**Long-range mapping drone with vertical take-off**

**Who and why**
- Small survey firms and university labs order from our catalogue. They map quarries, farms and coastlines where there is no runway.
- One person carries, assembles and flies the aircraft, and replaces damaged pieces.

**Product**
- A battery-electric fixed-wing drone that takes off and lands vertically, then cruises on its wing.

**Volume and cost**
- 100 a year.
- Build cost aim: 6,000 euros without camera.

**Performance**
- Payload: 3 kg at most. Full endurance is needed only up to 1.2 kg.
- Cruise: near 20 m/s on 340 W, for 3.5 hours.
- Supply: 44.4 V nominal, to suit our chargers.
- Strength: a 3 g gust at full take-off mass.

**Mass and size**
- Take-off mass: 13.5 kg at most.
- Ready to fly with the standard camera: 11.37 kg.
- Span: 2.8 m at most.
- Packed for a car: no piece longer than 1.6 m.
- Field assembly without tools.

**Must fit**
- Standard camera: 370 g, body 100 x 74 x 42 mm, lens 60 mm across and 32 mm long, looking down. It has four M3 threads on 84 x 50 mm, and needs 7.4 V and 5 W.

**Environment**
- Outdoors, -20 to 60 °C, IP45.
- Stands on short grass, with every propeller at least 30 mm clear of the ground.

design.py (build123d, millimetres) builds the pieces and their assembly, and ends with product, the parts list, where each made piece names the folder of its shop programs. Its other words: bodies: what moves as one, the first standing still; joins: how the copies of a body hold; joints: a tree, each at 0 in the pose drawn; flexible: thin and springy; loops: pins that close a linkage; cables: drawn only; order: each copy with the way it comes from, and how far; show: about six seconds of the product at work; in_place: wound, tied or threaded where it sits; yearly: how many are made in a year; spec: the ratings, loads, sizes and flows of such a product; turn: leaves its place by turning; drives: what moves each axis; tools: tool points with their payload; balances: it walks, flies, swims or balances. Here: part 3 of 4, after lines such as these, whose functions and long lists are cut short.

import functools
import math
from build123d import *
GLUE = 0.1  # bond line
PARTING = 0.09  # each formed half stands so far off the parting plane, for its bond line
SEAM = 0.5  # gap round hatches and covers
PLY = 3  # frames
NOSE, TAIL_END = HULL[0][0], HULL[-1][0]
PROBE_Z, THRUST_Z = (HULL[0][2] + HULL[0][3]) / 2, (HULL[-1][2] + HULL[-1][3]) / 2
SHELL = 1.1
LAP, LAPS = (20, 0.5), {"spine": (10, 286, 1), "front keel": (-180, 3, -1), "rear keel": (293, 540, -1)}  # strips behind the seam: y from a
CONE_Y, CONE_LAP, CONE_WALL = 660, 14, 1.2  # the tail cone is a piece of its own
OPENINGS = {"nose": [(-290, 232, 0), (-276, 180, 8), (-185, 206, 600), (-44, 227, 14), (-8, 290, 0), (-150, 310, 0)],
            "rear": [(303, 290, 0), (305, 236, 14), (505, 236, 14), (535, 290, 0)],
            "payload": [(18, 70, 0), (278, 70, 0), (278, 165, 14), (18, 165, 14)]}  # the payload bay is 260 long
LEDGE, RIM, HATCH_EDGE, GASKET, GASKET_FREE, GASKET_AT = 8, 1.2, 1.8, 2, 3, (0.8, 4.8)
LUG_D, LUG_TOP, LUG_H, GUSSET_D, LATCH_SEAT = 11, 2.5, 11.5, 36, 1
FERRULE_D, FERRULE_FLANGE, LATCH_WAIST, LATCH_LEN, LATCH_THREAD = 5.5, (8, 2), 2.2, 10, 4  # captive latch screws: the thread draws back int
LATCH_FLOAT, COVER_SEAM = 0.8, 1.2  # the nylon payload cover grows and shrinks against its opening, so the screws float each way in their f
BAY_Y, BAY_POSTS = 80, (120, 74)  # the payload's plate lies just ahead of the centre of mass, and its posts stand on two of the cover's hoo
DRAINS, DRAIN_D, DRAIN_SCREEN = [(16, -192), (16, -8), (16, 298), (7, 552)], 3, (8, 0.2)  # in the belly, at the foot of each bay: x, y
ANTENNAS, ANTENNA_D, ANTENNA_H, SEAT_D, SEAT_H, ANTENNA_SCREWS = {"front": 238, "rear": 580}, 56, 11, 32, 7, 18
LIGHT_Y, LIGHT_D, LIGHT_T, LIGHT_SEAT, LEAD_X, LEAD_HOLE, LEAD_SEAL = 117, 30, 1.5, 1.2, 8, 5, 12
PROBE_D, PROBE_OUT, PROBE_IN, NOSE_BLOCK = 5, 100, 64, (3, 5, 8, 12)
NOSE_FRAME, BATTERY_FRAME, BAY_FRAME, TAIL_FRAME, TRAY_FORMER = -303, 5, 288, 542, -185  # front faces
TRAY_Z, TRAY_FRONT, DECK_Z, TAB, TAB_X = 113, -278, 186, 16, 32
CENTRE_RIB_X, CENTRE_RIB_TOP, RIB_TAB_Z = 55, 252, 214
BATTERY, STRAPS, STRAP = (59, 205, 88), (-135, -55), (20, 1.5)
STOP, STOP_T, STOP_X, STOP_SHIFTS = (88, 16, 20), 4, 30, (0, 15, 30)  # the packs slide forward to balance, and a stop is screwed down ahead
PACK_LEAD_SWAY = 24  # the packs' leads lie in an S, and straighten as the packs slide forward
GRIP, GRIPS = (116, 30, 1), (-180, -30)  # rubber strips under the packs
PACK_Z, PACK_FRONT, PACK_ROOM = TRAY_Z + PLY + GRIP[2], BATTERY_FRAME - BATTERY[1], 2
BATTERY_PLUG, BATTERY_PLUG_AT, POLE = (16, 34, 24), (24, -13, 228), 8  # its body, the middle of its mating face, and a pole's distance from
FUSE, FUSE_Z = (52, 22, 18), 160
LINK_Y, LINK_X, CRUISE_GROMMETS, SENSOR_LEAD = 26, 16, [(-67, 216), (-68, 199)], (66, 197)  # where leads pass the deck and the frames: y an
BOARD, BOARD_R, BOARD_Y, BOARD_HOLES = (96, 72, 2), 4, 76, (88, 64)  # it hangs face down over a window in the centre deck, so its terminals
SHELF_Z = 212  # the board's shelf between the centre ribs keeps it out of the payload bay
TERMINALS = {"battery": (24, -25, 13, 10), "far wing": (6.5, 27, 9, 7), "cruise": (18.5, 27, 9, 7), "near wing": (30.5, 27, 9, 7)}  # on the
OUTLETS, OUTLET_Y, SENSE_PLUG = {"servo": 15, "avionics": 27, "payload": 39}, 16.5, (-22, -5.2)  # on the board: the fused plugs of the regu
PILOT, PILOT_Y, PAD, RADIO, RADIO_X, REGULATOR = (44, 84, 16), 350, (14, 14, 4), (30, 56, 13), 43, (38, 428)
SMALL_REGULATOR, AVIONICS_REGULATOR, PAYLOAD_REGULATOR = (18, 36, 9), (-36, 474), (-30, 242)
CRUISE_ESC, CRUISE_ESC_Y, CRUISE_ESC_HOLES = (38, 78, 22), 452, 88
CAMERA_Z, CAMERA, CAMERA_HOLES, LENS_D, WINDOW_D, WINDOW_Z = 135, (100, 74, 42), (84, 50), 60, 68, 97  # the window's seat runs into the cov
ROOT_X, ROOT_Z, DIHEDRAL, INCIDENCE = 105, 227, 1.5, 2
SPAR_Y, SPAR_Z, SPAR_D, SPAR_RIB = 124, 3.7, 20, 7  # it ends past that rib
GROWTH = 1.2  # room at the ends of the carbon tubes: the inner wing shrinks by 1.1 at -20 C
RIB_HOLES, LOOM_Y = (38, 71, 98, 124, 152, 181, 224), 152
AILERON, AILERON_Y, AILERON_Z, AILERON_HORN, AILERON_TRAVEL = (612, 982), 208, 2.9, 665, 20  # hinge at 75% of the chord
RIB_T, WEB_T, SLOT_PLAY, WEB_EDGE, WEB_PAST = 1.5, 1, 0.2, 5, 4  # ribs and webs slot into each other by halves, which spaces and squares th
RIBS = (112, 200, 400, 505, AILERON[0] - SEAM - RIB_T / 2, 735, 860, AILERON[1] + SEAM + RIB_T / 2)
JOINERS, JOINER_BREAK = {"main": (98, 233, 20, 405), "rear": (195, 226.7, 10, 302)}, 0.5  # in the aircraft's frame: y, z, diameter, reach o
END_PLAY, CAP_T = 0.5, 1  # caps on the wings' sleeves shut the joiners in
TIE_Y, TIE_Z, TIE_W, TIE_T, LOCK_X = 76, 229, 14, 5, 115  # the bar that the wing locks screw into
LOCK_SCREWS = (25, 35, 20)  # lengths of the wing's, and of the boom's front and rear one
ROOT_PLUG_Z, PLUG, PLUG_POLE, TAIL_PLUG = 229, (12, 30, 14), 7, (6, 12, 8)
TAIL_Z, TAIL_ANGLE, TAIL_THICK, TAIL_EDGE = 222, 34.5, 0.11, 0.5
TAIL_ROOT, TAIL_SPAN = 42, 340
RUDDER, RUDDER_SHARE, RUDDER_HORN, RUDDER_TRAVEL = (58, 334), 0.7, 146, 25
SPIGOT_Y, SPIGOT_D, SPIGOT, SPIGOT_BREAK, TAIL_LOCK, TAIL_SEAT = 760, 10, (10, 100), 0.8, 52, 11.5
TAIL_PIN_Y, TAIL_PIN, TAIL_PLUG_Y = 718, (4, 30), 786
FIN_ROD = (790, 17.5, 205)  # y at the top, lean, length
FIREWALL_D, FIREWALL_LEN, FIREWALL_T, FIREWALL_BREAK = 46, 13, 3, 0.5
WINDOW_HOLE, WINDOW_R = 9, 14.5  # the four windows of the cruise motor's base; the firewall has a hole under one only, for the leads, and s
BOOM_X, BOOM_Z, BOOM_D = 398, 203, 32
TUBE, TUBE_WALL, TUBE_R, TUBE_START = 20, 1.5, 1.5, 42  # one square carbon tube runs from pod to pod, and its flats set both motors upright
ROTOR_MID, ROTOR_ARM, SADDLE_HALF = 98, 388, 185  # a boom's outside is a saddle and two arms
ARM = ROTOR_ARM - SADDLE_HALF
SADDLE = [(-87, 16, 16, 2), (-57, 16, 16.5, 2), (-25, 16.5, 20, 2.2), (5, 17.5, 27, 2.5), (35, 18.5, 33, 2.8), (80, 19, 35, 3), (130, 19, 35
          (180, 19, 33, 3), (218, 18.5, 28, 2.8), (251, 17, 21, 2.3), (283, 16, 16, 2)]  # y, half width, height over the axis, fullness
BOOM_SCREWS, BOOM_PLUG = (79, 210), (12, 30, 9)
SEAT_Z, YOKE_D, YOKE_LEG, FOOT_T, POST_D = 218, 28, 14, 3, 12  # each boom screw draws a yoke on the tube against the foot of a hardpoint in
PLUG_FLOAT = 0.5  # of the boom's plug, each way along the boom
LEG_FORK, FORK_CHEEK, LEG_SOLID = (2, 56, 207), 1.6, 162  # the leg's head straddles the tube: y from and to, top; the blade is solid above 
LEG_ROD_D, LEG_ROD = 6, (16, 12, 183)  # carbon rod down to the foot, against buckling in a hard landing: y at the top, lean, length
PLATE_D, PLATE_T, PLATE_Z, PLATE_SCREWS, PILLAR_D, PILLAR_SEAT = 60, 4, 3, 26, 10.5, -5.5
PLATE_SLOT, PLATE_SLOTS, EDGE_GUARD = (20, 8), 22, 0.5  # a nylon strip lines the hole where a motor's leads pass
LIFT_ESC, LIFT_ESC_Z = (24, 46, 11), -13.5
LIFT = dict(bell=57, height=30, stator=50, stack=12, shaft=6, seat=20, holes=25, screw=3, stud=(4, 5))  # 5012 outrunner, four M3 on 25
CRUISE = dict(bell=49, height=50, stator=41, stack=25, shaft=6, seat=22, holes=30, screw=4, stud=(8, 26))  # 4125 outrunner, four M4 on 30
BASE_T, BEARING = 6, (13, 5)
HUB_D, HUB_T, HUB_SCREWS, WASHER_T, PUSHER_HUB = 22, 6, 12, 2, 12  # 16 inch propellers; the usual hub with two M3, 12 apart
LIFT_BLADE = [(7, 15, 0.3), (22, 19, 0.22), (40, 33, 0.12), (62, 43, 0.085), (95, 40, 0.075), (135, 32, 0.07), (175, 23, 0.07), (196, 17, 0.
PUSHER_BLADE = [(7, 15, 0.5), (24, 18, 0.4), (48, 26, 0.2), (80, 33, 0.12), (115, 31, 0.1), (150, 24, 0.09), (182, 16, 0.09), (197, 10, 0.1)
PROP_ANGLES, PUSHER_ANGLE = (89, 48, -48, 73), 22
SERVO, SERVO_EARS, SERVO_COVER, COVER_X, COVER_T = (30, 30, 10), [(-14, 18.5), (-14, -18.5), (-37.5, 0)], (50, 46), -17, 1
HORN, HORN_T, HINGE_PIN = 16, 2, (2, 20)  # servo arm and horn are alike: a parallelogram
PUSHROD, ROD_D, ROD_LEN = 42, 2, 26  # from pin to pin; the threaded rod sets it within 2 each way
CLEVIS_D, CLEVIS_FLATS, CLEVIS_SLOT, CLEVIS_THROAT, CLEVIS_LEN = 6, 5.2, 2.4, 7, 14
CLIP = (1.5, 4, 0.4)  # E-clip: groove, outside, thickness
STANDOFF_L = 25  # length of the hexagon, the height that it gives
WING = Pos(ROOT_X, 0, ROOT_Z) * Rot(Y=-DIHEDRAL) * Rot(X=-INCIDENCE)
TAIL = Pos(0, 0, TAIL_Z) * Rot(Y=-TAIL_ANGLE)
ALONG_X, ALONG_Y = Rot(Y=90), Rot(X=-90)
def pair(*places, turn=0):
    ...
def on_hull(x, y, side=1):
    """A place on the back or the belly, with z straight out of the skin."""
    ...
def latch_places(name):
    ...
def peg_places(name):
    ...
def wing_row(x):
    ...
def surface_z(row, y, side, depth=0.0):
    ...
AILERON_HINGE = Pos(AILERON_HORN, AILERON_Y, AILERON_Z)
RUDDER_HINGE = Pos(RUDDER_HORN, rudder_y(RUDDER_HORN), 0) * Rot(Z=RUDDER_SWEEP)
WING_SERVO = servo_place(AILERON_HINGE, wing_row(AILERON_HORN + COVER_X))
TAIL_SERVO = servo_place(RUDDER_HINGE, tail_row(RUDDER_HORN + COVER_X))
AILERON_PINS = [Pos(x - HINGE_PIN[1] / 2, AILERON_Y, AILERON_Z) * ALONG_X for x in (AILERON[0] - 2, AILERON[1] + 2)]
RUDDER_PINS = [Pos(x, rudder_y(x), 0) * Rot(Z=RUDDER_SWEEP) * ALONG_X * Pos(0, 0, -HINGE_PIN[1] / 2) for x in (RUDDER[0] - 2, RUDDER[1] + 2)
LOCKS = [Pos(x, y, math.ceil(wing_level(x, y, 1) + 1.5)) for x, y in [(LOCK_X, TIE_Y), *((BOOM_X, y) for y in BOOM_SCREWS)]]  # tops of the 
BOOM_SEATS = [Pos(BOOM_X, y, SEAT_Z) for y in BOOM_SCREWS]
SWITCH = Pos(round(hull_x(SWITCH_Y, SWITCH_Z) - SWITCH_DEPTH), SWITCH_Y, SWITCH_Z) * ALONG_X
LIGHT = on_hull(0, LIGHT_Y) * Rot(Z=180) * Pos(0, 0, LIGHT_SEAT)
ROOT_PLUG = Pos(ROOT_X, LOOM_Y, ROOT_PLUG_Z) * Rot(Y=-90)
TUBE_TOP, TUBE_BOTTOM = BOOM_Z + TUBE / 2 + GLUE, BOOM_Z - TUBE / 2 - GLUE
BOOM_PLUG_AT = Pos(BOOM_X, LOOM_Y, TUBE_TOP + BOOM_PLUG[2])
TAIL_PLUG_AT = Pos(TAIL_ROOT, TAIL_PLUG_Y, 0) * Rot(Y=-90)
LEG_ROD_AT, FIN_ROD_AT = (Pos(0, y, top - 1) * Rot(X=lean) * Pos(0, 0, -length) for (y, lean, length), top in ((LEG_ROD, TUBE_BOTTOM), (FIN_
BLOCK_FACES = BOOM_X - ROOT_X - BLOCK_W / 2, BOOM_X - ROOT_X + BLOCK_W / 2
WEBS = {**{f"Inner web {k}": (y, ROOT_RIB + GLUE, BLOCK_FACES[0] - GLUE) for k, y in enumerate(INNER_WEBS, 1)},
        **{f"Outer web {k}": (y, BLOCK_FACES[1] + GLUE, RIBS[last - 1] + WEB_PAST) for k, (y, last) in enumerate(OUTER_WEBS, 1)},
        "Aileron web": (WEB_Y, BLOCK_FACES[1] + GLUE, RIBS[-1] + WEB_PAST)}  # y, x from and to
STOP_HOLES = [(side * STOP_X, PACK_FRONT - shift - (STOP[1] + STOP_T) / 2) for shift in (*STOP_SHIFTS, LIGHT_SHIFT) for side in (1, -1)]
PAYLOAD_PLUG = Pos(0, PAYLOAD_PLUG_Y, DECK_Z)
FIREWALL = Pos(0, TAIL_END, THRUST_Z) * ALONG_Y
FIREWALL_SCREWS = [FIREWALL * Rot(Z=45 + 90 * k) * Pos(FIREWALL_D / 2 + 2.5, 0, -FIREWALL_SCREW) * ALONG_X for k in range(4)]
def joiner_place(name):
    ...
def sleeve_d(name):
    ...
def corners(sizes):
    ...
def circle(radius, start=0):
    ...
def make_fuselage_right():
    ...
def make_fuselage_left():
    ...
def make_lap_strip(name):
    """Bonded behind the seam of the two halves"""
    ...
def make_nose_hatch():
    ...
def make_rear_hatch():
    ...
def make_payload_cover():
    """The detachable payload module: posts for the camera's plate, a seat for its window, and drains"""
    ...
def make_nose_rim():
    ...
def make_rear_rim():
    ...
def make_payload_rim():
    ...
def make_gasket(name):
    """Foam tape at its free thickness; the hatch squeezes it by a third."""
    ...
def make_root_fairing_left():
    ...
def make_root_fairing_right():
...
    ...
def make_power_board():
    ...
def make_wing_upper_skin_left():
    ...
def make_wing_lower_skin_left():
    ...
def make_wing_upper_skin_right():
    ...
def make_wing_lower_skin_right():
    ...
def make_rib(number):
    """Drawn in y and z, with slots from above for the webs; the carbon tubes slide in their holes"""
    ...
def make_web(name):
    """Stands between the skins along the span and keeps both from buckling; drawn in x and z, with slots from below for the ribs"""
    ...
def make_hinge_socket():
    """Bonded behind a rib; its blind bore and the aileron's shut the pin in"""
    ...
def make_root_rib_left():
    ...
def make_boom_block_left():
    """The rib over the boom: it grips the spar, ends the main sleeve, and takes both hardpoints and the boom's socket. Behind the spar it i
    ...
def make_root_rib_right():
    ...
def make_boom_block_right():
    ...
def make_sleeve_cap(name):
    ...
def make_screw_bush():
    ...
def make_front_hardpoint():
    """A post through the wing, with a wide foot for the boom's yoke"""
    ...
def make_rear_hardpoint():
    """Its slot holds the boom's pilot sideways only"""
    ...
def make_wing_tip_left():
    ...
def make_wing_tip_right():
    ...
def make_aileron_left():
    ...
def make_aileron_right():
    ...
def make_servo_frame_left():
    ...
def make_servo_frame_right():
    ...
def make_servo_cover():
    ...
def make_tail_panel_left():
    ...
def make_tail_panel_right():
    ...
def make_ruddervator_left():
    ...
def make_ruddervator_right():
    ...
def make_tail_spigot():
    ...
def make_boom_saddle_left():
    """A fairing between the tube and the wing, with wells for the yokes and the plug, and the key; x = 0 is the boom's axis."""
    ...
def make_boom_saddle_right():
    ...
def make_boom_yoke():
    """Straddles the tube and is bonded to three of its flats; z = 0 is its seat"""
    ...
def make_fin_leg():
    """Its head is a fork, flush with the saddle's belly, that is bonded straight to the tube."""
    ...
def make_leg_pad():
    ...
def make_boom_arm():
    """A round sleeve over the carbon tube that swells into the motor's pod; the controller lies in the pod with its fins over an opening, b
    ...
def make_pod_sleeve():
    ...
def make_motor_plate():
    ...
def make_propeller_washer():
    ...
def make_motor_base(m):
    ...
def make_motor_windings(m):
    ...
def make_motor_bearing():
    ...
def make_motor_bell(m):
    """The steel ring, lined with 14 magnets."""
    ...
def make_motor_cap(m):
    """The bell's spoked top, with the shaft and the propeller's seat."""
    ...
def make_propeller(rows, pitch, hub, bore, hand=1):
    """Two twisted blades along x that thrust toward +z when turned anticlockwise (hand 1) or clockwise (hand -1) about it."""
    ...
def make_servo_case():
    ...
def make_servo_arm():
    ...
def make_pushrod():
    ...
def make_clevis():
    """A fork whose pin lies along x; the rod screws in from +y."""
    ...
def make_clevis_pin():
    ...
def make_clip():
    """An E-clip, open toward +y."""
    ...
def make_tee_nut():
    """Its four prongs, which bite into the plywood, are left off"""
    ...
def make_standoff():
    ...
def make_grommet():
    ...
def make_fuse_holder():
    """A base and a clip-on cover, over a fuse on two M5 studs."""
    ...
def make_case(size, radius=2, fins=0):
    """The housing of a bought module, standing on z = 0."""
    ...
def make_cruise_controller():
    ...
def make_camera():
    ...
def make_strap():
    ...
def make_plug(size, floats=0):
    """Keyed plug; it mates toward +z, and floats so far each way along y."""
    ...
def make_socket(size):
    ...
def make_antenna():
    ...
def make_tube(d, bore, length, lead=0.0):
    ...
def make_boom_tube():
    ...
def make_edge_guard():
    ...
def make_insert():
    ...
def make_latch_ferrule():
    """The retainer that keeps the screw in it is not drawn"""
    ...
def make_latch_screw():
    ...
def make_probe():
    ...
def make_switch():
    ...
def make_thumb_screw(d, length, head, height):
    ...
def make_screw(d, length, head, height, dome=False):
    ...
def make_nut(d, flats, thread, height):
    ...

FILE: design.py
# ---------------------------------------------------------------- where the copies stand

WINGS, TAILS, SIDES = pair(WING), pair(TAIL), (1, -1)
HANDS = ("left", "right")
FLIP, UPRIGHT, RIBWISE = Rot(X=180), Rot(X=90), Location(Plane.YZ)
DECK_TOP = DECK_Z + PLY
PODS = [Pos(side * BOOM_X, ROTOR_MID + end * ROTOR_ARM, BOOM_Z) * Rot(Z=90 + 90 * end) for end in (-1, 1) for side in SIDES]
MOTORS = [p * Pos(0, 0, PLATE_Z + PLATE_T) * Rot(Z=45) for p in PODS]  # the notches in their bases lie over the plates' slots
HUBS = [Pos(p.position) * Rot(Z=angle) for p, angle in zip(MOTORS, PROP_ANGLES)]
PROPS = [p * Pos(0, 0, LIFT["height"]) for p in HUBS]
PUSHER = FIREWALL * Pos(0, 0, CRUISE["height"] + PUSHER_HUB)
SERVOS = pair(WING * WING_SERVO, TAIL * TAIL_SERVO, turn=180)
HINGES = pair(WING * AILERON_HINGE, TAIL * RUDDER_HINGE, turn=180)
ARM_PINS = [(p * Pos(0, 0, -HORN)).position for p in SERVOS]
HORN_PINS = [pin + hinge.position - servo.position for pin, hinge, servo in zip(ARM_PINS, HINGES, SERVOS)]
RODS = [Location(Plane((a + b) / 2, Plane(s).x_dir, Plane(s).x_dir.cross(b - a))) for a, b, s in zip(ARM_PINS, HORN_PINS, SERVOS)]
CLEVISES = [p * Rot(Z=turn) * Pos(0, -PUSHROD / 2, 0) for p in RODS for turn in (0, 180)]
CLEVIS_PINS = [p * ALONG_X * Pos(0, 0, CLEVIS_FLATS / 2) for p in CLEVISES]
LATCH_PLACES = [p for name in OPENINGS for p in latch_places(name)]
POSTS = [Pos(x, BAY_Y + y, CAMERA_Z) for x, y in corners(BAY_POSTS)]
ANTENNA_BOLTS = [antenna_place(name) * Pos(0, side * ANTENNA_SCREWS / 2, 0) for name in ANTENNAS for side in SIDES]
BOARD_AT = Pos(0, BOARD_Y, SHELF_Z) * Rot(Y=180)
BOARD_BOLTS = [Pos(x, BOARD_Y + y, SHELF_Z - BOARD[2]) * FLIP for x, y in corners(BOARD_HOLES)]
GROMMETS = [*(Pos(side * LINK_X, LINK_Y, DECK_TOP) for side in SIDES), *(Pos(x, BAY_FRAME + PLY, z) * ALONG_Y for x, z in CRUISE_GROMMETS)]
ESC_BOLTS = [Pos(0, CRUISE_ESC_Y + side * CRUISE_ESC_HOLES / 2, DECK_TOP) for side in SIDES]
BATTERY_PLUGS = [Pos(side * BATTERY_PLUG_AT[0], *BATTERY_PLUG_AT[1:]) * ALONG_Y * Rot(Z=90) for side in SIDES]
DRAIN_PLACES = [on_hull(x, y, -1) * Pos(0, 0, -SHELL - 2 * GLUE) * FLIP for x, y in DRAINS]
LEAD_WINDOW = FIREWALL * circle(WINDOW_R, 225)[0]
HINGE_SOCKETS = [Pos(x + end * (SEAM + RIB_T), AILERON_Y, AILERON_Z) * Rot(Y=-90 * end) for x, end in zip(AILERON, (-1, 1))]
PROBE = Pos(0, NOSE, PROBE_Z) * UPRIGHT
SENSOR, SENSOR_AT = (24, 16, 8), Pos(0, NOSE_FRAME + PLY, PROBE_Z + 24) * ALONG_Y
SPAR_LEN = RIBS[SPAR_RIB - 1]
SLEEVE_GAP = 0.7  # between the sleeves at the wing's root
SLEEVES = {name: reach - ROOT_X - SLEEVE_GAP for name, (*_, reach) in JOINERS.items()}
JOINER_LENS = {name: 2 * (reach - END_PLAY) for name, (*_, reach) in JOINERS.items()}
TUBE_LEN = 2 * (ROTOR_ARM - TUBE_START)

if __name__ == "__main__":
    ribs = [[wing * Pos(side * x, 0, 0) * RIBWISE * rib for wing, side in zip(WINGS, SIDES)] for x, rib in ((x, make_rib(k + 1)) for k, x in enumerate(RIBS))]
    webs = [[p * UPRIGHT * web for p in pair(WING * Pos(0, y, 0), turn=180)] for web, y in ((make_web(name), y) for name, (y, *_) in WEBS.items())]
    centre_rib, bush, spigot, leg, arm, hinge_socket = make_centre_rib(), make_screw_bush(), make_tail_spigot(), make_fin_leg(), make_boom_arm(), make_hinge_socket()
    front_post, rear_post, yoke, pod_sleeve, leg_pad = make_front_hardpoint(), make_rear_hardpoint(), make_boom_yoke(), make_pod_sleeve(), make_leg_pad()
    motor_plate, edge_guard, prop_washer, servo_cover = make_motor_plate(), make_edge_guard(), make_propeller_washer(), make_servo_cover()
    pushrod, clevis, clevis_pin, clip = make_pushrod(), make_clevis(), make_clevis_pin(), make_clip()
    base, windings, bell, cap, bearing = make_motor_base(LIFT), make_motor_windings(LIFT), make_motor_bell(LIFT), make_motor_cap(LIFT), make_motor_bearing()
    prop_ccw, prop_cw = (make_propeller(LIFT_BLADE, 137, HUB_T, LIFT["stud"][0], hand) for hand in SIDES)
    servo_case, servo_arm, lift_esc, antenna, strap = make_servo_case(), make_servo_arm(), make_case(LIFT_ESC, fins=4), make_antenna(), make_strap()
    battery, pad, radio, small_regulator = make_case(BATTERY, 1.5), make_case(PAD, 1), make_case(RADIO), make_case(SMALL_REGULATOR)
    plug, socket, tail_plug, tail_socket = make_plug(PLUG), make_socket(PLUG), make_plug(TAIL_PLUG), make_socket(TAIL_PLUG)
    battery_plug, battery_socket, boom_plug, boom_socket = make_plug(BATTERY_PLUG), make_socket(BATTERY_PLUG), make_plug(BOOM_PLUG, PLUG_FLOAT), make_socket(BOOM_PLUG)
    sleeves = {name: make_tube(sleeve_d(name), JOINERS[name][2] + 0.1, length) for name, length in SLEEVES.items()}
    caps = {name: [p * make_sleeve_cap(name) for p in pair(joiner_place(name) * Pos(0, 0, reach + GLUE))] for name, (*_, reach) in JOINERS.items()}
    spar, boom_tube = make_tube(SPAR_D, SPAR_D - 2, SPAR_LEN, JOINER_BREAK), make_boom_tube()
    hinge_pin, tail_pin, leg_rod = make_tube(HINGE_PIN[0], 0, HINGE_PIN[1]), make_tube(TAIL_PIN[0], 0, TAIL_PIN[1]), make_tube(LEG_ROD_D, 0, LEG_ROD[2])
    insert_3, tee_nut, standoff, grommet, drain_screen = make_insert(), make_tee_nut(), make_standoff(), make_grommet(), make_tube(DRAIN_SCREEN[0], 0, DRAIN_SCREEN[1])
    ferrule, latch, lead_seal, grip = make_latch_ferrule(), make_latch_screw(), make_tube(LEAD_SEAL, LEAD_HOLE, GASKET_FREE), make_case(GRIP)
    wing_lock, front_lock, rear_lock = (make_thumb_screw(5, length, 12, 10) for length in LOCK_SCREWS)
    tail_lock, stop_screw = make_thumb_screw(3, 12, 8, 5), make_thumb_screw(3, 8, 8, 5)
    button_6, button_8, cap_12, cap_m4 = make_screw(3, 6, 5.7, 1.65, True), make_screw(3, 8, 5.7, 1.65, True), make_screw(3, 12, 5.5, 3), make_screw(4, 8, 7, 4)
    tapping, nut_2 = make_screw(2.2, 9.5, 4.2, 1.8, True), make_nut(2, 4, 1.6, 1.6)
    assembly = Compound(children=[
        Location() * make_fuselage_left(),  # Fuselage left-1
        Location() * make_fuselage_right(),  # Fuselage right-1
        Location() * make_lap_strip("spine"),  # Spine strip-1
        Location() * make_lap_strip("front keel"),  # Front keel strip-1
        Location() * make_lap_strip("rear keel"),  # Rear keel strip-1
        Location() * make_tail_cone(),  # Tail cone-1
        Location() * make_ventral_fin(),  # Ventral fin-1
        FIN_ROD_AT * make_tube(LEG_ROD_D, 0, FIN_ROD[2]),  # Fin rod-1
        Location() * make_fin_pad(),  # Fin pad-1
        *[p * drain_screen for p in DRAIN_PLACES],  # Drain screen
        Location() * make_nose_hatch(),  # Nose hatch-1
        Location() * make_rear_hatch(),  # Rear hatch-1
        Location() * make_payload_cover(),  # Payload cover-1
        Location() * make_nose_rim(),  # Nose rim-1
        Location() * make_rear_rim(),  # Rear rim-1
        Location() * make_payload_rim(),  # Payload rim-1
        Location() * make_gasket("nose"),  # Nose gasket-1
        Location() * make_gasket("rear"),  # Rear gasket-1
        Location() * make_gasket("payload"),  # Payload gasket-1
        *[p * Pos(0, 0, -LUG_TOP) * insert_3 for p in LATCH_PLACES],  # Latch insert
        *[p * Pos(0, 0, LATCH_SEAT) * ferrule for p in LATCH_PLACES],  # Latch ferrule
        *[p * Pos(0, 0, LATCH_SEAT + FERRULE_FLANGE[1]) * latch for p in LATCH_PLACES],  # Latch screw
        Location() * make_root_fairing_left(),  # Root fairing left-1
        Location() * make_root_fairing_right(),  # Root fairing right-1
        Location() * make_air_duct_left(),  # Air duct left-1
        Location() * make_air_duct_right(),  # Air duct right-1
        Pos(0, NOSE_FRAME + PLY, 0) * UPRIGHT * make_nose_frame(),  # Nose frame-1
        Pos(0, TRAY_FORMER + PLY, 0) * UPRIGHT * make_tray_former(),  # Tray former-1
        Pos(0, BATTERY_FRAME + PLY, 0) * UPRIGHT * make_battery_frame(),  # Battery frame-1
        Pos(0, BAY_FRAME + PLY, 0) * UPRIGHT * make_bay_frame(),  # Bay frame-1
        Pos(0, TAIL_FRAME + PLY, 0) * UPRIGHT * make_tail_frame(),  # Tail frame-1
        Pos(0, 0, TRAY_Z) * make_battery_tray(),  # Battery tray-1
        Pos(0, 0, DECK_Z) * make_centre_deck(),  # Centre deck-1
        Pos(0, 0, DECK_Z) * make_avionics_deck(),  # Avionics deck-1
        *[Pos(side * CENTRE_RIB_X, 0, 0) * RIBWISE * centre_rib for side in SIDES],  # Centre rib

        Pos(0, BOARD_Y, SHELF_Z) * make_board_shelf(),  # Board shelf-1
        Pos(0, TIE_Y, TIE_Z) * make_wing_tie(),  # Wing tie-1
        joiner_place("main") * Pos(0, 0, SLEEVE_GAP - ROOT_X) * make_tube(sleeve_d("main"), JOINERS["main"][2] + 0.1, 2 * (ROOT_X - SLEEVE_GAP)),  # Main centre sleeve-1
        joiner_place("rear") * Pos(0, 0, SLEEVE_GAP - ROOT_X) * make_tube(sleeve_d("rear"), JOINERS["rear"][2] + 0.1, 2 * (ROOT_X - SLEEVE_GAP)),  # Rear centre sleeve-1
        joiner_place("main") * Pos(0, 0, -JOINER_LENS["main"] / 2) * make_tube(JOINERS["main"][2], 17, JOINER_LENS["main"], JOINER_BREAK),  # Main joiner-1
        joiner_place("rear") * Pos(0, 0, -JOINER_LENS["rear"] / 2) * make_tube(JOINERS["rear"][2], 8, JOINER_LENS["rear"], JOINER_BREAK),  # Rear joiner-1
        *[Pos(side * BATTERY[0] / 2, BATTERY_FRAME - BATTERY[1] / 2, PACK_Z) * battery for side in SIDES],  # Battery
        *[Pos(0, y, TRAY_Z + PLY) * grip for y in GRIPS],  # Battery grip
        *[Pos(0, y, TRAY_Z) * strap for y in STRAPS],  # Battery strap
        Pos(0, PACK_FRONT, TRAY_Z + PLY) * make_battery_stop(),  # Battery stop-1
        *[Pos(x, y, TRAY_Z) * FLIP * tee_nut for x, y in STOP_HOLES],  # Tray nut
        *[Pos(x, y, TRAY_Z + PLY + STOP_T) * stop_screw for x, y in STOP_HOLES[:2]],  # Stop screw
        *[p * battery_plug for p in BATTERY_PLUGS],  # Battery plug
        *[p * battery_socket for p in BATTERY_PLUGS],  # Battery socket
        Pos(0, BATTERY_FRAME + PLY, FUSE_Z) * ALONG_Y * make_fuse_holder(),  # Main fuse-1
        *[p * grommet for p in GROMMETS],  # Grommet
        BOARD_AT * make_power_board(),  # Power board-1
        *[p * standoff for p in BOARD_BOLTS],  # Board standoff
        Pos(0, BOARD_Y, SHELF_Z - BOARD[2] - STANDOFF_L) * make_board_guard(),  # Board guard-1
        *[p * Pos(0, 0, STANDOFF_L + PLY) * button_6 for p in BOARD_BOLTS],  # Guard screw, thread lock
        *[p * Pos(0, 0, -PLY - under) * FLIP * tee_nut for places, under in ((BOARD_BOLTS, BOARD[2]), (ESC_BOLTS, 0)) for p in places],  # Deck nut
        Pos(*REGULATOR, DECK_TOP) * radio,  # Servo regulator-1
        Pos(*AVIONICS_REGULATOR, DECK_TOP) * small_regulator,  # Avionics regulator-1
        Pos(*PAYLOAD_REGULATOR, DECK_Z) * FLIP * small_regulator,  # Payload regulator-1
        *[Pos(x, PILOT_Y + y, DECK_TOP) * pad for x, y in corners((PILOT[0] - PAD[0], PILOT[1] - PAD[1]))],  # Damping pad
        Pos(0, PILOT_Y, DECK_TOP + PAD[2]) * make_case(PILOT, 4),  # Autopilot-1
        Pos(RADIO_X, PILOT_Y, DECK_TOP) * radio,  # Satellite receiver-1
        Pos(-RADIO_X, PILOT_Y, DECK_TOP) * radio,  # Radio-1
        Location() * make_switch_mount(),  # Switch mount-1
        SWITCH * make_switch(),  # Arming switch-1
        Pos(0, CRUISE_ESC_Y, DECK_TOP) * make_cruise_controller(),  # Cruise controller-1
        *[p * Pos(0, 0, 2) * button_6 for p in ESC_BOLTS],  # Controller screw, thread lock
        SENSOR_AT * make_case(SENSOR),  # Airspeed sensor-1
        Location() * make_nose_block(),  # Nose block-1
        PROBE * make_probe_socket(),  # Probe socket-1
        PROBE * Pos(0, 0, -PROBE_IN) * make_probe(),  # Pitot probe-1
        Location() * make_light_bezel(),  # Light bezel-1
        LIGHT * make_tube(LIGHT_D, 0, LIGHT_T),  # Night light-1
        Location() * make_front_antenna_seat(),  # Front antenna seat-1
        Location() * make_rear_antenna_seat(),  # Rear antenna seat-1
        antenna_place("front") * antenna,  # Front antenna-1
        antenna_place("rear") * antenna,  # Rear antenna-1
        *[antenna_place(name) * Pos(LEAD_X, 0, -GASKET) * lead_seal for name in ANTENNAS],  # Antenna gasket
        *[p * insert_3 for p in ANTENNA_BOLTS],  # Antenna insert
        *[p * Pos(0, 0, 7) * cap_12 for p in ANTENNA_BOLTS],  # Antenna screw
        Pos(0, BAY_Y, CAMERA_Z) * make_camera_plate(),  # Camera plate-1
        Pos(0, BAY_Y, CAMERA_Z) * make_camera(),  # Camera-1
        Pos(0, BAY_Y, WINDOW_Z) * make_tube(WINDOW_D, 0, 2),  # Camera window-1
        *[p * Pos(0, 0, -PLY) * insert_3 for p in POSTS],  # Post insert
        *[p * button_8 for p in POSTS],  # Post screw
        *[Pos(x, BAY_Y + y, CAMERA_Z - PLY) * FLIP * button_8 for x, y in corners(CAMERA_HOLES)],  # Camera screw, thread lock
        PAYLOAD_PLUG * tail_plug,  # Payload plug-1
        PAYLOAD_PLUG * tail_socket,  # Payload socket-1
        FIREWALL * make_firewall(),  # Firewall-1
        LEAD_WINDOW * Pos(0, 0, -FIREWALL_T) * make_tube(WINDOW_HOLE - GLUE, WINDOW_HOLE - GLUE - 2 * EDGE_GUARD, FIREWALL_T),  # Firewall edge guard-1
        *[p * button_6 for p in FIREWALL_SCREWS],  # Firewall screw, thread lock
        FIREWALL * make_motor_base(CRUISE),  # Cruise motor base-1
        FIREWALL * make_motor_windings(CRUISE),  # Cruise motor stator-1
        *[FIREWALL * Pos(0, 0, z) * bearing for z in (1, CRUISE["height"] - 7 - BEARING[1])],  # Cruise motor bearing
        FIREWALL * make_motor_bell(CRUISE),  # Cruise motor rotor-1
        FIREWALL * make_motor_cap(CRUISE),  # Cruise motor shaft-1
        *[FIREWALL * p * Pos(0, 0, -FIREWALL_T) * FLIP * cap_m4 for p in circle(CRUISE["holes"] / 2)],  # Cruise motor screw, thread lock
        PUSHER * Rot(Z=-PUSHER_ANGLE) * FLIP * make_propeller(PUSHER_BLADE, 305, PUSHER_HUB, CRUISE["stud"][0], -1),  # Pusher propeller-1
        PUSHER * make_tube(16, 8.4, 1.6),  # Pusher washer-1
        PUSHER * Pos(0, 0, 1.6) * make_nut(8, 13, 6.8, 9.2),  # Pusher nut-1
        WINGS[0] * Pos(0, 0, PARTING) * make_wing_upper_skin_left(),  # Wing upper skin left-1
        WINGS[1] * Pos(0, 0, PARTING) * make_wing_upper_skin_right(),  # Wing upper skin right-1
        WINGS[0] * Pos(0, 0, -PARTING) * make_wing_lower_skin_left(),  # Wing lower skin left-1
        WINGS[1] * Pos(0, 0, -PARTING) * make_wing_lower_skin_right(),  # Wing lower skin right-1
        WINGS[0] * make_wing_tip_left(),  # Wing tip left-1
        WINGS[1] * make_wing_tip_right(),  # Wing tip right-1
        WINGS[0] * make_root_rib_left(),  # Root rib left-1
        WINGS[1] * make_root_rib_right(),  # Root rib right-1
        WINGS[0] * make_boom_block_left(),  # Boom block left-1
        WINGS[1] * make_boom_block_right(),  # Boom block right-1
        WINGS[0] * make_servo_frame_left(),  # Servo frame left-1
        WINGS[1] * make_servo_frame_right(),  # Servo frame right-1
        WINGS[0] * make_aileron_left(),  # Aileron left-1
        WINGS[1] * make_aileron_right(),  # Aileron right-1
        *ribs[0],  # Rib 1
        *ribs[1],  # Rib 2
        *ribs[2],  # Rib 3
        *ribs[3],  # Rib 4
        *ribs[4],  # Rib 5
        *ribs[5],  # Rib 6
        *ribs[6],  # Rib 7
        *ribs[7],  # Rib 8
        *webs[0],  # Inner web 1
        *webs[1],  # Inner web 2
        *webs[2],  # Inner web 3
        *webs[3],  # Inner web 4
        *webs[4],  # Inner web 5
        *webs[5],  # Inner web 6
        *webs[6],  # Outer web 1
        *webs[7],  # Outer web 2
        *webs[8],  # Outer web 3
        *webs[9],  # Outer web 4
        *webs[10],  # Outer web 5
        *webs[11],  # Aileron web
        *[p * hinge_socket for p in pair(*(WING * p for p in HINGE_SOCKETS))],  # Hinge socket
        *[p * spar for p in pair(WING * Pos(PLY + GROWTH, SPAR_Y, SPAR_Z) * ALONG_X)],  # Wing spar
        *[p * sleeves["main"] for p in pair(joiner_place("main") * Pos(0, 0, ROOT_X + SLEEVE_GAP))],  # Main wing sleeve
        *[p * sleeves["rear"] for p in pair(joiner_place("rear") * Pos(0, 0, ROOT_X + SLEEVE_GAP))],  # Rear wing sleeve
        *caps["main"],  # Main sleeve cap
        *caps["rear"],  # Rear sleeve cap
        *[p * bush for p in pair(LOCKS[0])],  # Screw bush
        *[p * front_post for p in pair(BOOM_SEATS[0])],  # Front hardpoint
        *[p * rear_post for p in pair(BOOM_SEATS[1])],  # Rear hardpoint
        *[p * wing_lock for p in pair(LOCKS[0])],  # Wing lock screw
        *[p * front_lock for p in pair(LOCKS[1])],  # Front boom screw
        *[p * rear_lock for p in pair(LOCKS[2])],  # Rear boom screw
        *[p * plug for p in pair(ROOT_PLUG)],  # Power plug
        *[p * socket for p in pair(ROOT_PLUG)],  # Power socket
        *[p * boom_plug for p in pair(BOOM_PLUG_AT)],  # Boom plug
        *[p * boom_socket for p in pair(BOOM_PLUG_AT)],  # Boom socket
        TAILS[0] * make_tail_panel_left(),  # Tail panel left-1
        TAILS[1] * make_tail_panel_right(),  # Tail panel right-1
        TAILS[0] * make_ruddervator_left(),  # Ruddervator left-1
        TAILS[1] * make_ruddervator_right(),  # Ruddervator right-1
        *[p * spigot for p in pair(TAIL * Pos(SPIGOT[0], SPIGOT_Y, 0) * ALONG_X)],  # Tail spigot
        *[p * tail_pin for p in pair(TAIL * Pos(TAIL_ROOT - TAIL_PIN[1] / 2, TAIL_PIN_Y, 0) * ALONG_X)],  # Tail pin
        *[p * tail_lock for p in pair(TAIL * Pos(TAIL_LOCK, SPIGOT_Y, TAIL_SEAT))],  # Tail lock screw
        *[p * tail_plug for p in pair(TAIL * TAIL_PLUG_AT)],  # Tail plug
        *[p * tail_socket for p in pair(TAIL * TAIL_PLUG_AT)],  # Tail socket
        *[p * hinge_pin for p in pair(*(WING * p for p in AILERON_PINS), *(TAIL * p for p in RUDDER_PINS))],  # Hinge pin
        *[p * servo_case for p in SERVOS],  # Servo
        *[p * servo_arm for p in SERVOS],  # Servo arm
        *[p * Pos(0, 0, -SERVO[2] / 2 - COVER_T) * servo_cover for p in SERVOS],  # Servo cover
        *[p * Pos(x, y, -SERVO[2] / 2 - COVER_T) * FLIP * tapping for p in SERVOS for x, y in SERVO_EARS],  # Servo screw
        *[p * ALONG_Y * Pos(0, 0, ROD_LEN / 2) * pushrod for p in RODS],  # Pushrod
        *[p * clevis for p in CLEVISES],  # Clevis
        *[p * ALONG_Y * Pos(0, 0, CLEVIS_LEN) * nut_2 for p in CLEVISES],  # Clevis nut
        *[p * clevis_pin for p in CLEVIS_PINS],  # Clevis pin
        *[p * Pos(0, 0, -CLEVIS_FLATS - CLIP[2] - 0.08) * clip for p in CLEVIS_PINS],  # Clevis clip
        Pos(BOOM_X, 0, 0) * make_boom_saddle_left(),  # Boom saddle left-1
        Pos(-BOOM_X, 0, 0) * make_boom_saddle_right(),  # Boom saddle right-1
        *[p * yoke for p in pair(*BOOM_SEATS)],  # Boom yoke
        *[Pos(side * BOOM_X, 0, 0) * leg for side in SIDES],  # Fin leg
        *[Pos(side * BOOM_X, 0, 0) * LEG_ROD_AT * leg_rod for side in SIDES],  # Leg rod
        *[Pos(side * BOOM_X, 0, 0) * leg_pad for side in SIDES],  # Leg pad
        *[Pos(side * BOOM_X, ROTOR_MID, BOOM_Z) * ALONG_Y * boom_tube for side in SIDES],  # Boom tube
        *[p * arm for p in PODS],  # Boom arm
        *[p * Pos(0, 0, LIFT_ESC_Z + LIFT_ESC[2]) * FLIP * lift_esc for p in PODS],  # Lift controller
        *[p * Pos(0, 0, PLATE_Z) * motor_plate for p in PODS],  # Motor plate
        *[p * Pos(0, -PLATE_SLOTS, PLATE_Z) * edge_guard for p in PODS],  # Plate edge guard
        *[p * at * Pos(0, 0, PILLAR_SEAT) * pod_sleeve for p in PODS for at in circle(PLATE_SCREWS, 45)],  # Pod sleeve
        *[p * at * Pos(0, 0, PILLAR_SEAT) * FLIP * cap_12 for p in PODS for at in circle(PLATE_SCREWS, 45)],  # Pod screw, thread lock
        *[p * base for p in MOTORS],  # Lift motor base
        *[p * windings for p in MOTORS],  # Lift motor stator
        *[p * Pos(0, 0, z) * bearing for p in MOTORS for z in (1, LIFT["height"] - 7 - BEARING[1])],  # Lift motor bearing
        *[p * bell for p in HUBS],  # Lift motor rotor
        *[p * cap for p in HUBS],  # Lift motor shaft
        *[p * at * Pos(0, 0, -PLATE_T) * FLIP * button_8 for p in MOTORS for at in circle(LIFT["holes"] / 2)],  # Lift motor screw, thread lock
        *[PROPS[k] * prop_cw for k in (0, 3)],  # Lift propeller CW
        *[PROPS[k] * prop_ccw for k in (1, 2)],  # Lift propeller CCW
        *[p * Pos(0, 0, HUB_T) * prop_washer for p in PROPS],  # Propeller washer
        *[p * Pos(side * HUB_SCREWS / 2, 0, HUB_T + WASHER_T) * cap_12 for p in PROPS for side in SIDES],  # Propeller screw, thread lock
    ])


# ---------------------------------------------------------------- the product

def xyz(v):
    return [round(c, 4) for c in Vector(v)]


def way(place, x=0, y=0, z=0):
    """A direction in a place's own axes, as the aircraft sees it."""
    return xyz(((place * Pos(x, y, z)).position - place.position).normalized())


def copies(name, *numbers):
    return [f"{name}-{n}" for n in numbers]


def share(name, k, count):
    """The copies that belong to the k-th of several like groups."""
    return copies(name, *range(k * count + 1, (k + 1) * count + 1))


def made(material, finish, *names):
    return {name: {"folder": name.lower().replace(" ", "_"), "material": material, "finish": finish} for name in names}


def handed(*names):
    return [f"{name} {hand}" for name in names for hand in HANDS]


def bought(what, material, finish, grams, *threads):
    return {"bought": what, "material": material, "finish": finish, "grams": grams, **({"threads": list(threads)} if threads else {})}


def carbon_tube(d, bore, length):
    return bought(f"roll-wrapped carbon fibre tube {d} x {bore} x {length:.0f}", "carbon fibre", "black plastic", round(math.pi / 4 * (d * d - bore * bore) * length * 1.55e-3))


def thread(d, start, end, male=False):
    return {"male": male, "d": d, "pitch": {2: 0.4, 3: 0.5, 4: 0.7, 5: 0.8, 8: 1.25}[d], "from": xyz(start), "to": xyz(end)}


def motor_pieces(name, m, what, grams, top_threads, top_finish):
    feet = [thread(m["screw"], p.position, p.position + Vector(0, 0, BASE_T)) for p in circle(m["holes"] / 2)]
    return {f"{name} motor base": bought(what, "aluminium 7075", "black anodised", grams[0], *feet),
            f"{name} motor stator": bought(what, "copper on silicon steel", "copper", grams[1]),
            f"{name} motor bearing": bought(what, "bearing steel", "steel", 2.7),
            f"{name} motor rotor": bought(what, "steel with neodymium magnets", "black paint", grams[2]),
            f"{name} motor shaft": bought(what, "aluminium and steel", top_finish, grams[3], *top_threads)}


def thumb_screw(d, length, head, grams):
    return bought(f"knurled thumb screw M{d} x {length}, head {head}, with a nylon locking patch", "stainless steel 303", "stainless steel", grams, thread(d, (0, 0, 0), (0, 0, -length), True))


def put(names, direction=None, travel=30):
    names = [names] if isinstance(names, str) else names
    return {"put": names, **({"from": list(direction), "travel": travel} if direction else {})}


def each(names, places, travel=20):
    """Screws, pins and inserts, each along its own axis."""
    return [put(name, way(place, z=1), travel) for name, place in zip(names, places)]


def group(name, *steps):
    return {"group": name, "steps": list(steps)}


def glued(host, *others):
    return [[other, host, "glue"] for other in others]


def cable(d, finish, *points):
    points = [Vector(p.position if isinstance(p, Location) else p) for p in points]
    ways = [(points[min(k + 1, len(points) - 1)] - p).normalized() + (p - points[max(k - 1, 0)]).normalized() if 0 < k < len(points) - 1
            else points[1] - p if k == 0 else p - points[-2] for k, p in enumerate(points)]
    return {"d": d, "finish": finish, "through": [["airframe", xyz(p), xyz(w.normalized())] for p, w in zip(points, ways)]}


def both_sides(d, finish, *points):
    points = [Vector(p.position if isinstance(p, Location) else p) for p in points]
    return [cable(d, finish, *[(side * p.X, p.Y, p.Z) for p in points]) for side in SIDES]


def in_rib(x, y, aft=0, up=0):
    """The middle of a rib's hole."""
    return WING * Pos(x, y + aft, (surface_z(wing_row(x), y, 1) + surface_z(wing_row(x), y, -1)) / 2 + up)


ABOVE, BELOW, AHEAD, BEHIND, RIGHT = (0, 0, 1), (0, 0, -1), (0, -1, 0), (0, 1, 0), (-1, 0, 0)
RIB_NAMES = [f"Rib {k + 1}" for k in range(len(RIBS))]
ROTORS = ["front left rotor", "front right rotor", "rear left rotor", "rear right rotor"]
PROP_NAMES = ["Lift propeller CW-1", "Lift propeller CCW-1", "Lift propeller CCW-2", "Lift propeller CW-2"]
ROTOR_TURNS = (-1, 1, 1, -1)
SURFACES = [f"{hand} {name}" for name in ("aileron", "ruddervator") for hand in HANDS]
SURFACE_NAMES = [f"{name}-1" for name in handed("Aileron", "Ruddervator")]
TRAVELS = (AILERON_TRAVEL, AILERON_TRAVEL, RUDDER_TRAVEL, RUDDER_TRAVEL)
HATCHES = {"nose": ("Nose hatch-1", 1, 2), "rear": ("Rear hatch-1", 3, 4), "payload": ("Payload cover-1", *range(5, 11))}
STRIPS = [f"{name.capitalize()} strip-1" for name in LAPS]
LIFT_UNIT = "brushless outrunner motor 5012, 260 KV, 12S, 1600 W, 55 N thrust, IP45"
CRUISE_UNIT = "brushless outrunner motor 4125, 230 KV, 12S, 2200 W, long shaft, IP45"
SERVO_UNIT = "thin wing servo 30 x 30 x 10, metal gears 300:1, potentiometer, 7.4 V, 1 N m"
LATCH_UNIT = f"floating captive knurled panel screw M3 x {LATCH_LEN} in its ferrule, {LATCH_FLOAT} of radial float, with a sealing face and a nylon locking patch"


def linkage_steps(k):
    servo = SERVOS[k]
    return [put([f"Servo-{k + 1}", f"Servo arm-{k + 1}"], way(servo, z=-1)), put(f"Servo cover-{k + 1}", way(servo, z=-1)),
            put(share("Servo screw", k, 3), way(servo, z=-1), 12), put(f"@{SURFACES[k]} rod", way(servo, z=-1), 12),
            *[step for n in (2 * k, 2 * k + 1) for step in (put(f"Clevis pin-{n + 1}", way(CLEVIS_PINS[n], z=1), 8), put(f"Clevis clip-{n + 1}", way(CLEVIS_PINS[n], y=-1), 4))]]


def rod_steps(k):
    return group(f"{SURFACES[k]} rod", put(f"Pushrod-{k + 1}"), *[put(f"{name}-{n + 1}", way(CLEVISES[n], y=-1), 12) for n in (2 * k, 2 * k + 1) for name in ("Clevis nut", "Clevis")])


def crate_steps(k, part):
    """The ribs and webs inside or outside the boom block, slotted together on the bench."""
    up, outer = way(WINGS[k], z=1), part == "outer"
    first, *others = sorted((name for name, (_, start, _) in WEBS.items() if (start > BLOCK_FACES[0]) == outer), key=lambda name: -WEBS[name][2])
    ribs = [f"{name}-{k + 1}" for name, x in zip(RIB_NAMES, RIBS) if (x > BLOCK_FACES[0]) == outer]
    return group(f"{HANDS[k]} {part} crate", put(f"{first}-{k + 1}"), put(ribs, [-c for c in up], 40), put([f"{name}-{k + 1}" for name in others], up, 40))


def wing_steps(k):
    hand, n, side, wing = HANDS[k], k + 1, SIDES[k], WINGS[k]
    outward, inward, up = way(wing, x=side), way(wing, x=-side), way(wing, z=1)
    frame = group(f"{hand} wing frame", put(f"Boom block {hand}-1"), put([f"Front hardpoint-{n}", f"Rear hardpoint-{n}", f"Boom socket-{n}"], BELOW, 45), put(f"Wing spar-{n}", inward, 600),
                  put(f"@{hand} inner crate", inward, 280), put(f"Root rib {hand}-1", inward), put(f"@{hand} outer crate", outward, 570),
                  put([f"@{hand} {name} sleeve" for name in JOINERS], (-side, 0, 0), 320), put(f"Screw bush-{n}", ABOVE, 15), put(f"Power plug-{n}", (-side, 0, 0), 20),
                  put(f"Aileron {hand}-1", way(wing, y=1), 70), *[put(f"{name}-{number}", direction) for number, direction in ((n, inward), (n + 2, outward)) for name in ("Hinge pin", "Hinge socket")])
    sleeves = [group(f"{hand} {name} sleeve", put(f"{name.title()} wing sleeve-{n}"), put(f"{name.title()} sleeve cap-{n}", (side, 0, 0), 5)) for name in JOINERS]
    return [crate_steps(k, "inner"), crate_steps(k, "outer"), *sleeves, frame,
            group(f"{hand} wing", put(f"Wing lower skin {hand}-1"), put(f"Servo frame {hand}-1", up), put(f"@{hand} wing frame", up, 50),
                  put(f"Wing tip {hand}-1", up), put(f"Wing upper skin {hand}-1", up, 40), *linkage_steps(k))]


def tail_steps(k):
    hand, n = HANDS[k], k + 1
    return group(f"{hand} tail", put(f"Tail panel {hand}-1"), put(f"Ruddervator {hand}-1", way(TAILS[k], y=1), 80),
                 put(f"Hinge pin-{n + 4}", way(HINGES[k + 2], x=-1), 35), put(f"Hinge pin-{n + 6}", way(HINGES[k + 2], x=1), 50),
                 put(f"Tail plug-{n}", way(TAILS[k], x=-SIDES[k]), 15), *linkage_steps(k + 2))


def motor_parts(name, k):
    return [*(f"{name} motor {part}-{k + 1}" for part in ("base", "stator", "rotor", "shaft")), *share(f"{name} motor bearing", k, 2)]


def boom_steps(k):
    hand, n = HANDS[k], k + 1
    drives = [group(f"{ROTORS[r]} drive", put(f"Motor plate-{r + 1}"), put(f"Plate edge guard-{r + 1}", ABOVE, 8), put(motor_parts("Lift", r), ABOVE), put(share("Lift motor screw, thread lock", r, 4), BELOW, 12)) for r in (k, k + 2)]
    pods = [step for r in (k, k + 2) for step in (put(share("Pod sleeve", r, 4), BELOW), put(f"Lift controller-{r + 1}", ABOVE), put(f"@{ROTORS[r]} drive", ABOVE, 15), put(share("Pod screw, thread lock", r, 4), BELOW))]
    leg = group(f"{hand} leg", put(f"Fin leg-{n}"), put(f"Leg rod-{n}", way(LEG_ROD_AT, z=1), LEG_ROD[2] + 20), put(f"Leg pad-{n}", BELOW, 10))
    return [*drives, leg, group(f"{hand} boom", put(f"Boom saddle {hand}-1"), put(f"Boom tube-{n}", AHEAD, 540), put([*copies("Boom yoke", n, n + 2), f"Boom plug-{n}"], ABOVE, 40),
                                put(f"@{hand} leg", BELOW), put(f"Boom arm-{n}", AHEAD, ARM), put(f"Boom arm-{n + 2}", BEHIND, ARM), *pods)]


def hatch_steps(name):
    lid, *numbers = HATCHES[name]
    direction = BELOW if name == "payload" else way(peg_places(name)[0], z=1)
    return [put("@payload module" if name == "payload" else lid, direction, 100), *each([[f"Latch ferrule-{n}", f"Latch screw-{n}"] for n in numbers], latch_places(name))]


def side_joins(k):
    hand, n = HANDS[k], k + 1
    half, upper, lower = f"Fuselage {hand}-1", f"Wing upper skin {hand}-1", f"Wing lower skin {hand}-1"
    root, boom, saddle, panel = f"Root rib {hand}-1", f"Boom block {hand}-1", f"Boom saddle {hand}-1", f"Tail panel {hand}-1"
    frame, tube = [root, boom, *(f"{name}-{n}" for name in (*RIB_NAMES, *WEBS)), f"Wing tip {hand}-1"], f"Boom tube-{n}"
    return [*glued(half, "Nose rim-1", "Rear rim-1", "Payload rim-1", "Nose frame-1", "Tray former-1", "Battery frame-1", "Bay frame-1", "Tail frame-1", "Centre deck-1",
                   "Avionics deck-1", "Battery tray-1", *STRIPS, "Tail cone-1", "Nose block-1", "Light bezel-1", "Front antenna seat-1", "Rear antenna seat-1", f"Root fairing {hand}-1", f"Air duct {hand}-1"),
            *glued(f"Centre rib-{n}", "Centre deck-1", "Board shelf-1", "Battery frame-1", "Bay frame-1", "Main centre sleeve-1", "Rear centre sleeve-1", "Wing tie-1"),
            *glued(f"Root fairing {hand}-1", "Main centre sleeve-1", "Rear centre sleeve-1", "Wing tie-1", f"Power socket-{n}"), *glued("Battery frame-1", f"Battery socket-{n}"),
            *glued(upper, lower, *frame), *glued(lower, *frame, f"Servo frame {hand}-1"),
            *([f"{name}-{n}", f"{rib}-{n}", "glue"] for name, (_, start, end) in WEBS.items() for rib, x in zip(RIB_NAMES, RIBS) if start < x < end),
            *glued(boom, *(f"{name} web {web}-{n}" for name in ("Inner", "Outer") for web in (2, 3, 4)), f"Inner web 6-{n}", f"Outer web 5-{n}", f"Aileron web-{n}"),
            *glued(root, *(f"Inner web {web}-{n}" for web in (2, 3))),  # the other webs end at windows
            # The wing grows more in the sun than carbon does, so each tube is bonded at one rib only and slides in the others
            *glued(root, f"Main wing sleeve-{n}", f"Rear wing sleeve-{n}", f"Screw bush-{n}", f"Power plug-{n}"),
            *([f"{name.title()} sleeve cap-{n}", f"{name.title()} wing sleeve-{n}", "glue"] for name in JOINERS),
            *glued(boom, f"Wing spar-{n}", f"Front hardpoint-{n}", f"Rear hardpoint-{n}", f"Boom socket-{n}"),
            *(join for rib, number in ((f"Rib 5-{n}", n), (f"Rib 8-{n}", n + 2)) for join in glued(f"Hinge socket-{number}", rib, f"Hinge pin-{number}")),
            *glued(tube, saddle, f"Fin leg-{n}", f"Boom plug-{n}", *copies("Boom yoke", n, n + 2), *copies("Boom arm", n, n + 2)),
            *glued(saddle, f"Fin leg-{n}", f"Boom plug-{n}"), *glued(f"Fin leg-{n}", f"Leg rod-{n}", f"Leg pad-{n}"),
            *(join for r in (k, k + 2) for join in glued(f"Boom arm-{r + 1}", f"Lift controller-{r + 1}", *share("Pod sleeve", r, 4))),
            *glued("Tail cone-1", f"Tail spigot-{n}", f"Tail pin-{n}", f"Tail socket-{n}"), *glued(panel, *copies("Hinge pin", n + 4, n + 6), f"Tail plug-{n}"),
            [f"Battery plug-{n}", f"Battery socket-{n}", "press"],
            *([f"Battery strap-{n}", other, "tie"] for other in ("Battery-1", "Battery-2", "Battery tray-1"))]


def flight(seconds, lift=0, push=0, roll=0, pitch=0):
    throws = (roll, -roll, pitch, pitch)
    return {"move": {**{name: turn * 360 * lift for name, turn in zip(ROTORS, ROTOR_TURNS)}, "pusher": 360 * push,
                     **{f"{name} servo": side * throw for name, throw, side in zip(SURFACES, throws, SIDES * 2)}}, "seconds": seconds, "steady": True}


RED, BLACK, GREY = "red silicone", "black silicone", "grey plastic"


def on_board(x, y, height):
    """A point so high over the board's face, in the board's own x and y."""
    return (BOARD_AT * Pos(x, y, BOARD[2] + height)).position


def terminal(name, pole):
    """The ring lug on a plus (1) or minus (-1) terminal; plus lies on the aircraft's right."""
    x, y, _, height = TERMINALS[name]
    return on_board(pole * x, y, height + 1)


def off_terminal(name, pole, rise=0):
    """From a terminal aft, out from under the shelf."""
    lug = terminal(name, pole)
    return lug, lug + Vector(0, 20, rise)


def off_plug(plug):
    """From a small plug on the board down to the deck, and aft under the heavy leads."""
    return plug, (plug.X, plug.Y + 3, DECK_TOP + 5), (plug.X, plug.Y + 12, DECK_TOP + 2), (plug.X, 150, DECK_TOP + 2)

def power_cables():
    top, (x, y, z), length = PACK_Z + BATTERY[2], BATTERY_PLUG_AT, BATTERY_PLUG[2]
    out = []
    for side in SIDES:  # the right pack's plus and the left one's minus go to the board; the fuse joins their other poles
        outer, inner, near, lug = side * (x + POLE), side * (x - POLE), side * LINK_X, terminal("battery", -side)
        for lead, colour in zip((outer, inner), (BLACK, RED)[::side]):
            out.append(cable(6.5, colour, (lead, -190, top), (lead + PACK_LEAD_SWAY, -150, top + 14), (lead - PACK_LEAD_SWAY, -100, top + 17), (lead, -50, z), (lead, y - length, z)))
        out += [cable(6.5, (BLACK, RED)[side < 0], (outer, y + length, z), (outer - side, LINK_Y - 1, z - 6), (lug.X + 3 * side, LINK_Y + 10, lug.Z + 6), lug),
                cable(6.5, (RED, BLACK)[side < 0], (inner, y + length, z), (inner, LINK_Y - 3, z - 9), (near, LINK_Y, DECK_TOP + 8), (near, LINK_Y, DECK_Z - 2), (near, LINK_Y - 1, FUSE_Z + FUSE[1] / 2))]
    for pole, colour, (gx, gz) in zip(SIDES, (RED, BLACK), CRUISE_GROMMETS):
        step = pole * PLUG_POLE
        y = LOOM_Y - step
        for side in SIDES:
            start = off_terminal("near wing" if side != pole else "far wing", pole, 2 - 3 * pole)  # minus crosses over plus
            out.append(cable(5, colour, *start, ((start[0].X + side * CENTRE_RIB_X) / 2, y - 4, 217 - 2 * pole), (side * CENTRE_RIB_X, y, 226), (side * 75, y, ROOT_PLUG_Z), (side * (ROOT_X - PLUG[2]), y, ROOT_PLUG_Z)))
        socket = BOOM_PLUG_AT * Pos(-BOOM_PLUG[0] / 2, -step, BOOM_PLUG[2] / 2 + 1)
        out += both_sides(5, colour, (ROOT_X + PLUG[2], y, ROOT_PLUG_Z), (ROOT_X + 34, y, ROOT_PLUG_Z), *(in_rib(at, LOOM_Y, -step / 2, -2) for at in RIBS[:2]), socket * Pos(-20, 0, 0), socket)
        out += boom_leads(4, colour, pole, 0)
        level = 208 + 3 * pole  # the cruise leads run one above the other along the right wall, away from the compass
        out.append(cable(5, colour, *off_terminal("cruise", pole), (-pole * 8 - 8, 166, level - 2), (-27, 200, level), (-41, 234, level), (-CENTRE_RIB_X, 253, level + 6),
                         (gx + 2, 272, gz), (gx, BAY_FRAME, gz), (gx, BAY_FRAME + 10, gz), (-62, 330, level), (-56, 376, level), (-46, 412, level - 2), (-34, 432 - 4 * pole, 203),
                         (-CRUISE_ESC[0] / 2, 434 - 4 * pole, DECK_TOP + 12)))
        servo, avionics, payload = (off_plug(on_board(at - pole * 1.25, OUTLET_Y, 9)) for at in OUTLETS.values())
        out += [cable(2, colour, *servo, (4 + pole, 226, 205), (36 + pole, BAY_FRAME, 206), (36 + pole, RADIO[1] / 2 + PILOT_Y, 206), (REGULATOR[0] + pole, REGULATOR[1] - RADIO[1] / 2, DECK_TOP + 8)),
                cable(2, colour, *avionics, (-18 + pole, 226, 199), (-30 + pole, BAY_FRAME, 206), (-32 + pole, 400, 208), (-30 + pole, 436, 212), (AVIONICS_REGULATOR[0] + pole, AVIONICS_REGULATOR[1] - SMALL_REGULATOR[1] / 2, DECK_TOP + 5)),
                cable(2, colour, *payload, (-34 + pole, 196, 181), (PAYLOAD_REGULATOR[0] + pole, PAYLOAD_REGULATOR[1] - SMALL_REGULATOR[1] / 2, DECK_Z - 5))]
    out += boom_leads(2, GREY, -1, 3.2)
    for phase in (-1, 0, 1):
        out += [cable(3, BLACK, p * Pos(phase * 3.2, -PLATE_SLOTS, LIFT_ESC_Z + LIFT_ESC[2]), p * Pos(phase * 3.2, -PLATE_SLOTS - 0.5, PLATE_Z + PLATE_T + BASE_T + 1)) for p in PODS]
        window = LEAD_WINDOW * Rot(Z=120 * phase) * Pos(2.05, 0, 0)
        out.append(cable(3.5, BLACK, (phase * 9, CRUISE_ESC_Y + CRUISE_ESC[1] / 2, DECK_TOP + 16), (phase * 6, TAIL_FRAME, 210), (phase * 4, CONE_Y, 235), (phase * 4, SPIGOT_Y, TAIL_Z + 24),
                         window * Pos(0, 0, -45), window * Pos(0, 0, -FIREWALL_LEN), window, window * Pos(0, 0, BASE_T + 4.25)))
    return out


def boom_leads(d, finish, side, up):
    """From a boom's plug forward and aft along one side of the tube, under the yokes and past the leg's fork, to the controllers in its pods."""
    x, low = TUBE / 2 + 2.3, TUBE_TOP - YOKE_LEG - 2.3 - up
    beside = [(BOOM_X + side * at, y, z) for at, y, z in (
        (BOOM_PLUG[0] / 2, LOOM_Y - 7, TUBE_TOP + 3), (x + 1, LOOM_Y - 20, TUBE_TOP + 1), (x + 0.5, 116, BOOM_Z - up), (x, BOOM_SCREWS[0] + 14, low), (x + 0.5, BOOM_SCREWS[0] - 8, low),
        (x + FORK_CHEEK + 0.1, LEG_FORK[1], BOOM_Z - 3 - up), (x + FORK_CHEEK + 0.1, LEG_FORK[0], BOOM_Z - up), (x, -30, BOOM_Z - up), (x, SADDLE[0][0], BOOM_Z - up),
        (BOOM_PLUG[0] / 2, LOOM_Y + 7, TUBE_TOP + 3), (x + 1, LOOM_Y + 19, TUBE_TOP + 1), (x + 0.5, 186, BOOM_Z - up), (x, BOOM_SCREWS[1] - 10, low), (x, BOOM_SCREWS[1] + 14, low),
        (x, 255, BOOM_Z - up), (x, SADDLE[-1][0], BOOM_Z - up))]

    def to_pod(pod, x):
        return pod * Pos(x, 120, -up), pod * Pos(x, TUBE_START + 2, -up), pod * Pos(0.75 * x, 31, -1 - up / 2), pod * Pos(x / 2 - math.copysign(up, x), LIFT_ESC[1] / 2, -5)
    return [*both_sides(d, finish, *beside[:9], *to_pod(PODS[0], side * x)), *both_sides(d, finish, *beside[9:], *to_pod(PODS[2], -side * x))]
